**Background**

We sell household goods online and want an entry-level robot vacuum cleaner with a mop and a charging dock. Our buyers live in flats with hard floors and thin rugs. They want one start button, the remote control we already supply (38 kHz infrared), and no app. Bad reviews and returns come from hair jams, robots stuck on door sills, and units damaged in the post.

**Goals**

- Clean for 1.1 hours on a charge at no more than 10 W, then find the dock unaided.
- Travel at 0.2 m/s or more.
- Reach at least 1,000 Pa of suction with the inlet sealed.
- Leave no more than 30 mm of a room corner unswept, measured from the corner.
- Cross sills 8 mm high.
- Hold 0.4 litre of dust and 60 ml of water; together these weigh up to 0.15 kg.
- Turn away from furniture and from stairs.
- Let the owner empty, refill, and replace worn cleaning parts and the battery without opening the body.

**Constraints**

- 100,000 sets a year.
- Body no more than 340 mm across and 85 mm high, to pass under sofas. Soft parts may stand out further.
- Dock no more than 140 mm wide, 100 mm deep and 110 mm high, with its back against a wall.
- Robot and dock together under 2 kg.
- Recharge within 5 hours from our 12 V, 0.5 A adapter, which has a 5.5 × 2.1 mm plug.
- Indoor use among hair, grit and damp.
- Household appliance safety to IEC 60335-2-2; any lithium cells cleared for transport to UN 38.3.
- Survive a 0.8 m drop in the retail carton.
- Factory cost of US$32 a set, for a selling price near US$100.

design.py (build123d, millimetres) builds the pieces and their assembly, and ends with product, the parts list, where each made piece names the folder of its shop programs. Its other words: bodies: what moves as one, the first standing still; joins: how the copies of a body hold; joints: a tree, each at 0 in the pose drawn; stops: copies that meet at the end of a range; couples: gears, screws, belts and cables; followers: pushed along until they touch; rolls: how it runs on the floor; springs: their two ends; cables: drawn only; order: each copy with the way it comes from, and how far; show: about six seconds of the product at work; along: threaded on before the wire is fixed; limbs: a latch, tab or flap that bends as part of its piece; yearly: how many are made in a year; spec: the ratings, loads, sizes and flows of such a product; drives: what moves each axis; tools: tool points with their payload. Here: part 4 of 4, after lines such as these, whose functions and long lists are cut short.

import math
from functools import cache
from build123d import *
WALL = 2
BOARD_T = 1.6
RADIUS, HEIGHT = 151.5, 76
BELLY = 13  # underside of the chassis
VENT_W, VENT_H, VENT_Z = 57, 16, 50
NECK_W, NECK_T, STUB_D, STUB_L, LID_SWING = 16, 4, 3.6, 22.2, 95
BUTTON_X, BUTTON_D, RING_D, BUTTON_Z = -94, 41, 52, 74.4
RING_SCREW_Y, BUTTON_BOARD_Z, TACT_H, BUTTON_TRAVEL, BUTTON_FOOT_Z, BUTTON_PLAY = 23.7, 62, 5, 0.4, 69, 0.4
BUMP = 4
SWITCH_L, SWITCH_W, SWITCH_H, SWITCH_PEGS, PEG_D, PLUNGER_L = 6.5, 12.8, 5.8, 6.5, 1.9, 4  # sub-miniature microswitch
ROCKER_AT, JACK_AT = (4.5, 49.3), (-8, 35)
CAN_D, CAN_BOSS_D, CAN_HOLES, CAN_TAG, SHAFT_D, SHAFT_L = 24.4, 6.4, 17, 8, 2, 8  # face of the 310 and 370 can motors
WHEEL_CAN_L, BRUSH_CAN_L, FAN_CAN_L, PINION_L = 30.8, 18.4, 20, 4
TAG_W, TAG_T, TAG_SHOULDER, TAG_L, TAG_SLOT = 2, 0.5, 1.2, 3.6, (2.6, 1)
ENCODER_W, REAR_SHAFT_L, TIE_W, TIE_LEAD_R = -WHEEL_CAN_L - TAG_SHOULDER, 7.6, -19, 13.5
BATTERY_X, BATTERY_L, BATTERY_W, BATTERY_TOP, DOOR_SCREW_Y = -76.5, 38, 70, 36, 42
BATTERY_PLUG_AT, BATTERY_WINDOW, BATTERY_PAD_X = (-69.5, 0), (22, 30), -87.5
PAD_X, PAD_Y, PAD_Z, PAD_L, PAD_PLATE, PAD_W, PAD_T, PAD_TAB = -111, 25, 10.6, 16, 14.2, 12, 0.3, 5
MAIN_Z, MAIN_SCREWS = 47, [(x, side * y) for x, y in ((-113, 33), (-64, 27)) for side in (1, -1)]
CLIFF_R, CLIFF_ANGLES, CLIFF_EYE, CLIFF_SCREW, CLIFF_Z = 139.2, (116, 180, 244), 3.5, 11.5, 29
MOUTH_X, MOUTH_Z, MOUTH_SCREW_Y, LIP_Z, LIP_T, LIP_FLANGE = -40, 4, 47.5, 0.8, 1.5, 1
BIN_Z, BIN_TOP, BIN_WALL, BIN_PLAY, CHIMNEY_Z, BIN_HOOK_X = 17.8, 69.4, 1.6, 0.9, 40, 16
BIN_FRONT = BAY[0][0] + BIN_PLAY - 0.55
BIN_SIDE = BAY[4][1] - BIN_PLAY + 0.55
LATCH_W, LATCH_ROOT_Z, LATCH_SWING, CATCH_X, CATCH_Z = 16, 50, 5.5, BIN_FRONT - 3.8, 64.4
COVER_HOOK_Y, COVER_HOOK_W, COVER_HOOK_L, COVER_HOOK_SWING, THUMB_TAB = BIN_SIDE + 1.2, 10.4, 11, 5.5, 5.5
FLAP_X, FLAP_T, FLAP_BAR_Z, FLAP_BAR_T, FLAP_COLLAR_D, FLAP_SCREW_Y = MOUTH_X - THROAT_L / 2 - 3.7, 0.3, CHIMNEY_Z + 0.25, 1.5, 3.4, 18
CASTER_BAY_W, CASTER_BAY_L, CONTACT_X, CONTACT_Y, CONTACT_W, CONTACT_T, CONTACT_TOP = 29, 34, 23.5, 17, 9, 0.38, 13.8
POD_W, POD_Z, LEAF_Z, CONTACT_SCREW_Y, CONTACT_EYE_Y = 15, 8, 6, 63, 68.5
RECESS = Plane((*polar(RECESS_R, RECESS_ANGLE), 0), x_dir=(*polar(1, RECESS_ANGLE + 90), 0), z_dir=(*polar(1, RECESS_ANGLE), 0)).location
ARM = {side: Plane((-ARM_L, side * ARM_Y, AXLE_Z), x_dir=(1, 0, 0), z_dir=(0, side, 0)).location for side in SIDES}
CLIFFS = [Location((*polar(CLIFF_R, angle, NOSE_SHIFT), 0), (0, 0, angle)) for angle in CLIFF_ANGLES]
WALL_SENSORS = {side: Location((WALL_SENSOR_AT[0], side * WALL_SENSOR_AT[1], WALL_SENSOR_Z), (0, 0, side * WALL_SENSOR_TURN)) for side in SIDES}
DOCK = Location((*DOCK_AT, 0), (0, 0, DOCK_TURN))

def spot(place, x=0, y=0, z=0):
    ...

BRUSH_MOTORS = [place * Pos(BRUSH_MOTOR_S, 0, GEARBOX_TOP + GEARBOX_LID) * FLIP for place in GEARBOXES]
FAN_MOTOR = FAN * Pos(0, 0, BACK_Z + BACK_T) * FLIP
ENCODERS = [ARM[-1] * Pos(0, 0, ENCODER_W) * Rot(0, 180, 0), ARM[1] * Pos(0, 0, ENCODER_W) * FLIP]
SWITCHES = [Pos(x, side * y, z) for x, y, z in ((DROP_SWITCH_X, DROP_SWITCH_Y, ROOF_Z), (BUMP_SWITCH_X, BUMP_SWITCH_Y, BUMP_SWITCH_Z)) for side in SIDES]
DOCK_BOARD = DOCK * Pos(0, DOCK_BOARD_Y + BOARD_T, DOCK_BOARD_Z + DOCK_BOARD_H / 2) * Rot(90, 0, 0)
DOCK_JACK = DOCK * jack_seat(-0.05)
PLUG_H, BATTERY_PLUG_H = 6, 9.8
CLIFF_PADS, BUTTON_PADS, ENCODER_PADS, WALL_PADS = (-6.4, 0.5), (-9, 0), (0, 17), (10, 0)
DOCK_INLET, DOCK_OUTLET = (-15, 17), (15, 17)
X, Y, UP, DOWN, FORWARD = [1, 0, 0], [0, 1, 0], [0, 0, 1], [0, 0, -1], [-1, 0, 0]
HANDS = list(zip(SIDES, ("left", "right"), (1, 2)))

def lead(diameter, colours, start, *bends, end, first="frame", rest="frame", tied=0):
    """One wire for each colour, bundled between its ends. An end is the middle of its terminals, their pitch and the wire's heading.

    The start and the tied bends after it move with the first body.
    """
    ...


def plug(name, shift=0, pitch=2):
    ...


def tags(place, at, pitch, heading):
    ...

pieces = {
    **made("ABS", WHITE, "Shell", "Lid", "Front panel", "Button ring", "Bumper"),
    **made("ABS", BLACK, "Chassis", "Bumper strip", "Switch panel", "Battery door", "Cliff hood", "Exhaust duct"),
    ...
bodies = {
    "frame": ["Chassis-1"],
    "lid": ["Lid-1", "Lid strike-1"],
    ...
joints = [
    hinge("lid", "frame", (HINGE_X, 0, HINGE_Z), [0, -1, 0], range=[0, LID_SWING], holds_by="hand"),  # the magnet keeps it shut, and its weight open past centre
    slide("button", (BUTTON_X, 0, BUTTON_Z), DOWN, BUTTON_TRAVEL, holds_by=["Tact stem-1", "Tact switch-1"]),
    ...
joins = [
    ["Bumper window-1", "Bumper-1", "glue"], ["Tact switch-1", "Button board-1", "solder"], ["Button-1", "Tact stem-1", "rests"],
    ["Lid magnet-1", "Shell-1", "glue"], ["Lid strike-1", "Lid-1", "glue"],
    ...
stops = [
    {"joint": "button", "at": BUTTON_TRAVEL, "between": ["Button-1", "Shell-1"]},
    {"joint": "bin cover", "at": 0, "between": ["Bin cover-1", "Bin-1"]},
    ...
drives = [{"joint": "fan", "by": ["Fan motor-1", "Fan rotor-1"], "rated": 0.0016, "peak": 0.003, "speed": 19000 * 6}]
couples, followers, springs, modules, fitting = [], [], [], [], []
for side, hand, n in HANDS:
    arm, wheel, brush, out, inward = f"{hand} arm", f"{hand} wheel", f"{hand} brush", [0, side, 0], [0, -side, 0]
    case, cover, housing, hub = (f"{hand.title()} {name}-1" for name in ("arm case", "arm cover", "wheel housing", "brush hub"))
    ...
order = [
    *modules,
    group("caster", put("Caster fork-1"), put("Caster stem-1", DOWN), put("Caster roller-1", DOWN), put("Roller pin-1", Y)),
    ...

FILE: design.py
# Rails
#   BAT     7.4 V from the pack, through a 3 A fuse to the rocker and the charger
#   VM      7.4 V after the rocker, 1.2 A running and 2.7 A with all motors stalled; the rocker is the stop, and cuts every drive
#   +3V3    0.1 A from VM or CHG, through a diode each, so that a flat pack still charges: controller, infrared receivers, encoders, cliff and wall sensors, status light
#   CHG     12 V 0.5 A from the dock's contacts (pad leads) or the side jack (jack lead) to a CN3762 charger, which gives 0.36 A and ends at 8.4 V on the pack itself
#   The controller reads the pack's voltage on VM, and sends the robot home at 6.8 V
# Loads and inputs, each on a keyed JST socket of the main board (PH, 2 A, AWG 26 to 28; battery and rocker XH, 3 A, AWG 24)
#   wheel motors, 0.15 A and 0.55 A stalled    TB6612FNG, a bridge each      wheel lead, which also carries the encoder
#   drop switches                              controller inputs             drop lead, into the wheel's plug
#   brush motors, 0.07 A and 0.3 A stalled     AO3400A, diode and 1 ohm shunt  brush lead; the shunt shows a jam, and the left motor is wired the other way round
#   fan, 0.6 A and 1 A at start                its own driver, PWM and speed fan lead
#   cliff and wall sensors, bump switches      controller inputs             their own leads
#   button                                     controller input              button lead, 140 long, which is plugged with the top held above the chassis
# The fan's driver holds it to 4.5 W, so that it slows with the mouth open and reaches its full speed as the mouth shuts
# All four microswitches are wired on their outer terminals, common and normally closed: a press or a broken lead opens the loop
# The brush plugs have three ways, one empty, so that no bump, jack or pad lead fits their sockets
POWER, SENSOR, PADS = ("red", "black"), ("red", "black", "blue", "white"), 3.7
cables = [
    *lead(1.3, (*POWER, "white"), ((BATTERY_X + 9, -33.3, 30.4), (1.5, 0, 0), UP), (-63, -32, 34.3), (-60, -22, 33.6), (-61.5, -11, 35), (-61.5, 0, 41), (-64, 15, 42), (-75, 23, 42), (-86, 14, 42), (-87, -6, 42), (-79, -11, 40.5), (-75.5, -5, 35.7), end=((*BATTERY_PLUG_AT, MAIN_Z - BATTERY_PLUG_H), (0, 2.5, 0), UP)),
    *lead(0.9, (*POWER, "blue", "yellow"), tags(FAN_MOTOR, (8, 0, -FAN_CAN_L), (0, 1.2), (0, 0, -1)), (101, 14, 39), (95, 22, 38), (82, 33, 37), (76.8, 43.7, 36.7), (78.5, 62, 38), (73, 73, 41), (30, 72, 44), (-22, 71, 54), (-48, 64, 64), (-62, 40, 66), (-63, 14, 62), end=plug("fan")),
    *lead(1.3, ("red", "red"), tags(RECESS, (ROCKER_AT[0], ROCKER_AT[1] + 2.4, -15.5), (7,), (0, 1)), (8, -130, 58), (-16, -128.6, 62), (-42, -118, 63), (-64, -94, 65), (-70, -58, 66), (-65, -16, 62), end=plug("switch", pitch=2.5)),
    *lead(1.1, POWER, tags(RECESS, (JACK_AT[0], JACK_AT[1] + 3, -12), (2.4,), (0, 1)), (-4, -130.5, 49), (-16, -129.2, 57.5), (-42, -123, 59), (-66, -100, 61.5), (-75, -58, 63), (-67, -27, 61), end=plug("jack")),
    *lead(0.9, SENSOR, tags(CLIFFS[1], (*CLIFF_PADS, CLIFF_Z + BOARD_T), (0, PADS), UP), (-132, -6, 40), (-133, -13, 47), (-133, -14.5, 57), (-128, -14.5, 62), end=plug("front cliff")),
    *lead(0.9, SENSOR, ((BUTTON_X + BUTTON_PADS[0], 0, BUTTON_BOARD_Z - BOARD_T), (0, PADS, 0), DOWN), (-100, -3, 56), (-90, -12, 56), (-82, -4, 57), (-77, 14, 61), (-80, 30, 64), (-96, 33, 65), (-108, 26, 65.5), (-113, 14, 64), end=plug("button")),
    *lead(1.1, ["red"], ((PAD_X - 6.5, PAD_Y, PAD_Z + WALL + PAD_T), Y, UP), (-120, 20, 34), (-131, 16, 42), (-133, 14.5, 56), (-128, 14.5, 62), end=plug("pads", -1)),
    *lead(1.1, ["black"], ((PAD_X - 6.5, -PAD_Y, PAD_Z + WALL + PAD_T), Y, UP), (-118, -16, 33), (-124, 0, 38), (-132, 10, 43), (-133, 12.5, 56), (-128, 12.5, 62), end=plug("pads", 1)),
    *lead(1.1, POWER, tags(DOCK_JACK, (3, 0, -12), (0, 2.4), (1,)), *(spot(DOCK, *at) for at in ((-44, 61, 35), (-34, 58.2, 42), (-22, 64, 36), (-13, 66, 44), (-15, 64.5, 62), (-15, 63.5, 71))), end=tags(DOCK_BOARD, (*DOCK_INLET, BOARD_T + PLUG_H), (2,), DOWN), first="dock", rest="dock"),
]
for side, hand, n in HANDS:
    cliff, y = CLIFFS[1 - side], lambda v: side * v
    tie = [spot(ARM[side], 0, -side * (TIE_LEAD_R + rise), TIE_W + along) for along, rise in ((-5, 0.3), (0, 0), (5, 0.3))]
    cables += [
        *lead(0.9, ("brown", "yellow", *POWER, "purple"), tags(ENCODERS[n - 1], (*ENCODER_PADS, 0), (PADS,), (0, 0, -1)), *tie, (-52, y(77), 50), (-54, y(70), 57), (-58, y(56), 61), (-63, y(46), 62), end=plug(f"{hand} wheel", 1), first=f"{hand} arm", tied=3),
        *lead(0.9, ("green", "black"), tags(SWITCHES[n - 1], (SWITCH_L + 2, 0, SWITCH_H / 2 + 0.8), (0, 10), UP), (-36.5, y(96), 61.5), (-42, y(86), 63), (-56, y(80), 61), (-72, y(62), 56), (-73, y(47), 59), end=plug(f"{hand} wheel", -1, 8)),
        *lead(1.1, POWER, tags(BRUSH_MOTORS[n - 1], (0, 0, -BRUSH_CAN_L - TAG_L), (0, y(2 * CAN_TAG)), DOWN), (-103, y(51), 59), (-86, y(45), 63), end=plug(f"{hand} brush", 1)),
        *lead(0.9, ("white", "black"), tags(SWITCHES[n + 1], (SWITCH_L + 2, 0, SWITCH_H / 2 + 0.8), (0, 10), UP), (-79, y(94), 43), (-82, y(72), 43), (-87, y(54), 52), (-89.5, y(46), 59), end=plug(f"{hand} bump")),
        *lead(0.9, SENSOR, tags(cliff, (*CLIFF_PADS, CLIFF_Z + BOARD_T), (0, PADS), UP), (-60, y(119), 44), (-82, y(108), 47), (-90, y(82), 40), (-92, y(62), 43), (-96, y(46), 55), (-101, y(38), 61), end=plug(f"{hand} cliff")),
        *lead(0.9, (*SENSOR, "yellow"), tags(WALL_SENSORS[side], (*WALL_PADS, BOARD_T), (0, PADS), UP), (-75, y(104), 62), (-76.5, y(90), 55), (-77.5, y(72), 52), (-79, y(57), 59), (-84, y(48), 66), (-97, y(41), 66), (-108, y(32), 62), end=plug(f"{hand} wall")),
        *lead(1.1, [POWER[side < 0]], tags(DOCK, (y(CONTACT_X), CONTACT_EYE_Y, LEAF_Z), X, UP), *(spot(DOCK, *at) for at in ((y(CONTACT_X), CONTACT_EYE_Y, 14), (y(15), 72, 22), (y(4) + 4, 79.5, 24), (15 - side, 70, 31), (15 - side, 65, 50), (15 - side, 63.5, 71))), end=tags(DOCK_BOARD, (DOCK_OUTLET[0] - side, DOCK_OUTLET[1], BOARD_T + PLUG_H), X, DOWN), first="dock", rest="dock"),
    ]

product = {
    "name": "Robot vacuum with mop tank and charging dock",
    "yearly": 100000,
    "pieces": pieces,
    "bodies": bodies,
    "joins": joins,
    "joints": joints,
    "stops": stops,
    "couples": couples,
    "followers": followers,
    "springs": springs,
    "drives": drives,
    "limbs": [
        {"name": "flap", "of": "Flap-1", "box": [[FLAP_X + 3.4, -40, -1], [MOUTH_X + 10, 40, 2]], "at": [FLAP_X + 3.4, 0, CHIMNEY_Z + FLAP_T / 2], "axis": [0, -1, 0], "range": [0, 60]},
        {"name": "bin latch", "of": "Bin-1", "box": [[BIN_FRONT - 6, -LATCH_W, LATCH_ROOT_Z], [BIN_FRONT - 1, LATCH_W, HEIGHT]], "at": [BIN_FRONT - 2.7, 0, LATCH_ROOT_Z], "axis": Y, "range": [0, LATCH_SWING]},
        {"name": "cover hook", "of": "Bin cover-1", "box": [[BIN_HOOK_X - COVER_HOOK_W, -COVER_HOOK_Y - THUMB_TAB - 1, BIN_TOP - COVER_HOOK_L - 3], [BIN_HOOK_X + COVER_HOOK_W, -BIN_SIDE, BIN_TOP - 0.1]], "at": [BIN_HOOK_X, -COVER_HOOK_Y - 0.6, BIN_TOP], "axis": FORWARD, "range": [0, COVER_HOOK_SWING]},
    ],
    "rolls": {"along": FORWARD, "wheels": [["left wheel", "Tyre-1"], ["right wheel", "Tyre-2"], ["roller", "Caster roller-1"]]},
    "tools": [{"on": "Bin-1", "at": [0, 0, CHIMNEY_Z], "payload_kg": 0.15}],
    "cables": cables,
    "order": order,
    "show": [
        {"move": {"button": BUTTON_TRAVEL}, "seconds": 0.3},
        {"move": {"button": 0, "flap": 60, "fan": 720}, "seconds": 0.3},
        {"move": {"roll": 350, "dock": 350, "left brush": 1440, "right brush": 1440, "fan": 7200}, "seconds": 2, "steady": True},
        {"move": {"bumper.slide": BUMP}, "seconds": 0.2},
        {"move": {"bumper.slide": 0, "roll": 150, "dock": 150, "caster": 180, "left brush": 2160, "right brush": 2160, "fan": 10800}, "seconds": 1.2},
        {"move": {"flap": 0, "lid": LID_SWING}, "seconds": 1},
        {"move": {"bin latch": LATCH_SWING}, "seconds": 0.2},
        {"move": {"bin": 70}, "seconds": 0.8},
        {"move": {"cover hook": COVER_HOOK_SWING}, "seconds": 0.1},
        {"move": {"bin cover": 100}, "seconds": 0.6},
    ],
    "spec": {
        "grams": 1650,  # estimate: 1,500 for the robot and 150 for its dock
        "volts": 7.4,
        "watts": 10,
        "run_hours": 1.1,
        "flows": [{"of": "air", "in": [MOUTH_X, 0, BELLY], "out": [RADIUS - 6, 3, VENT_Z], "open": {"flap": 60}, "bore": 4}],
    },
}
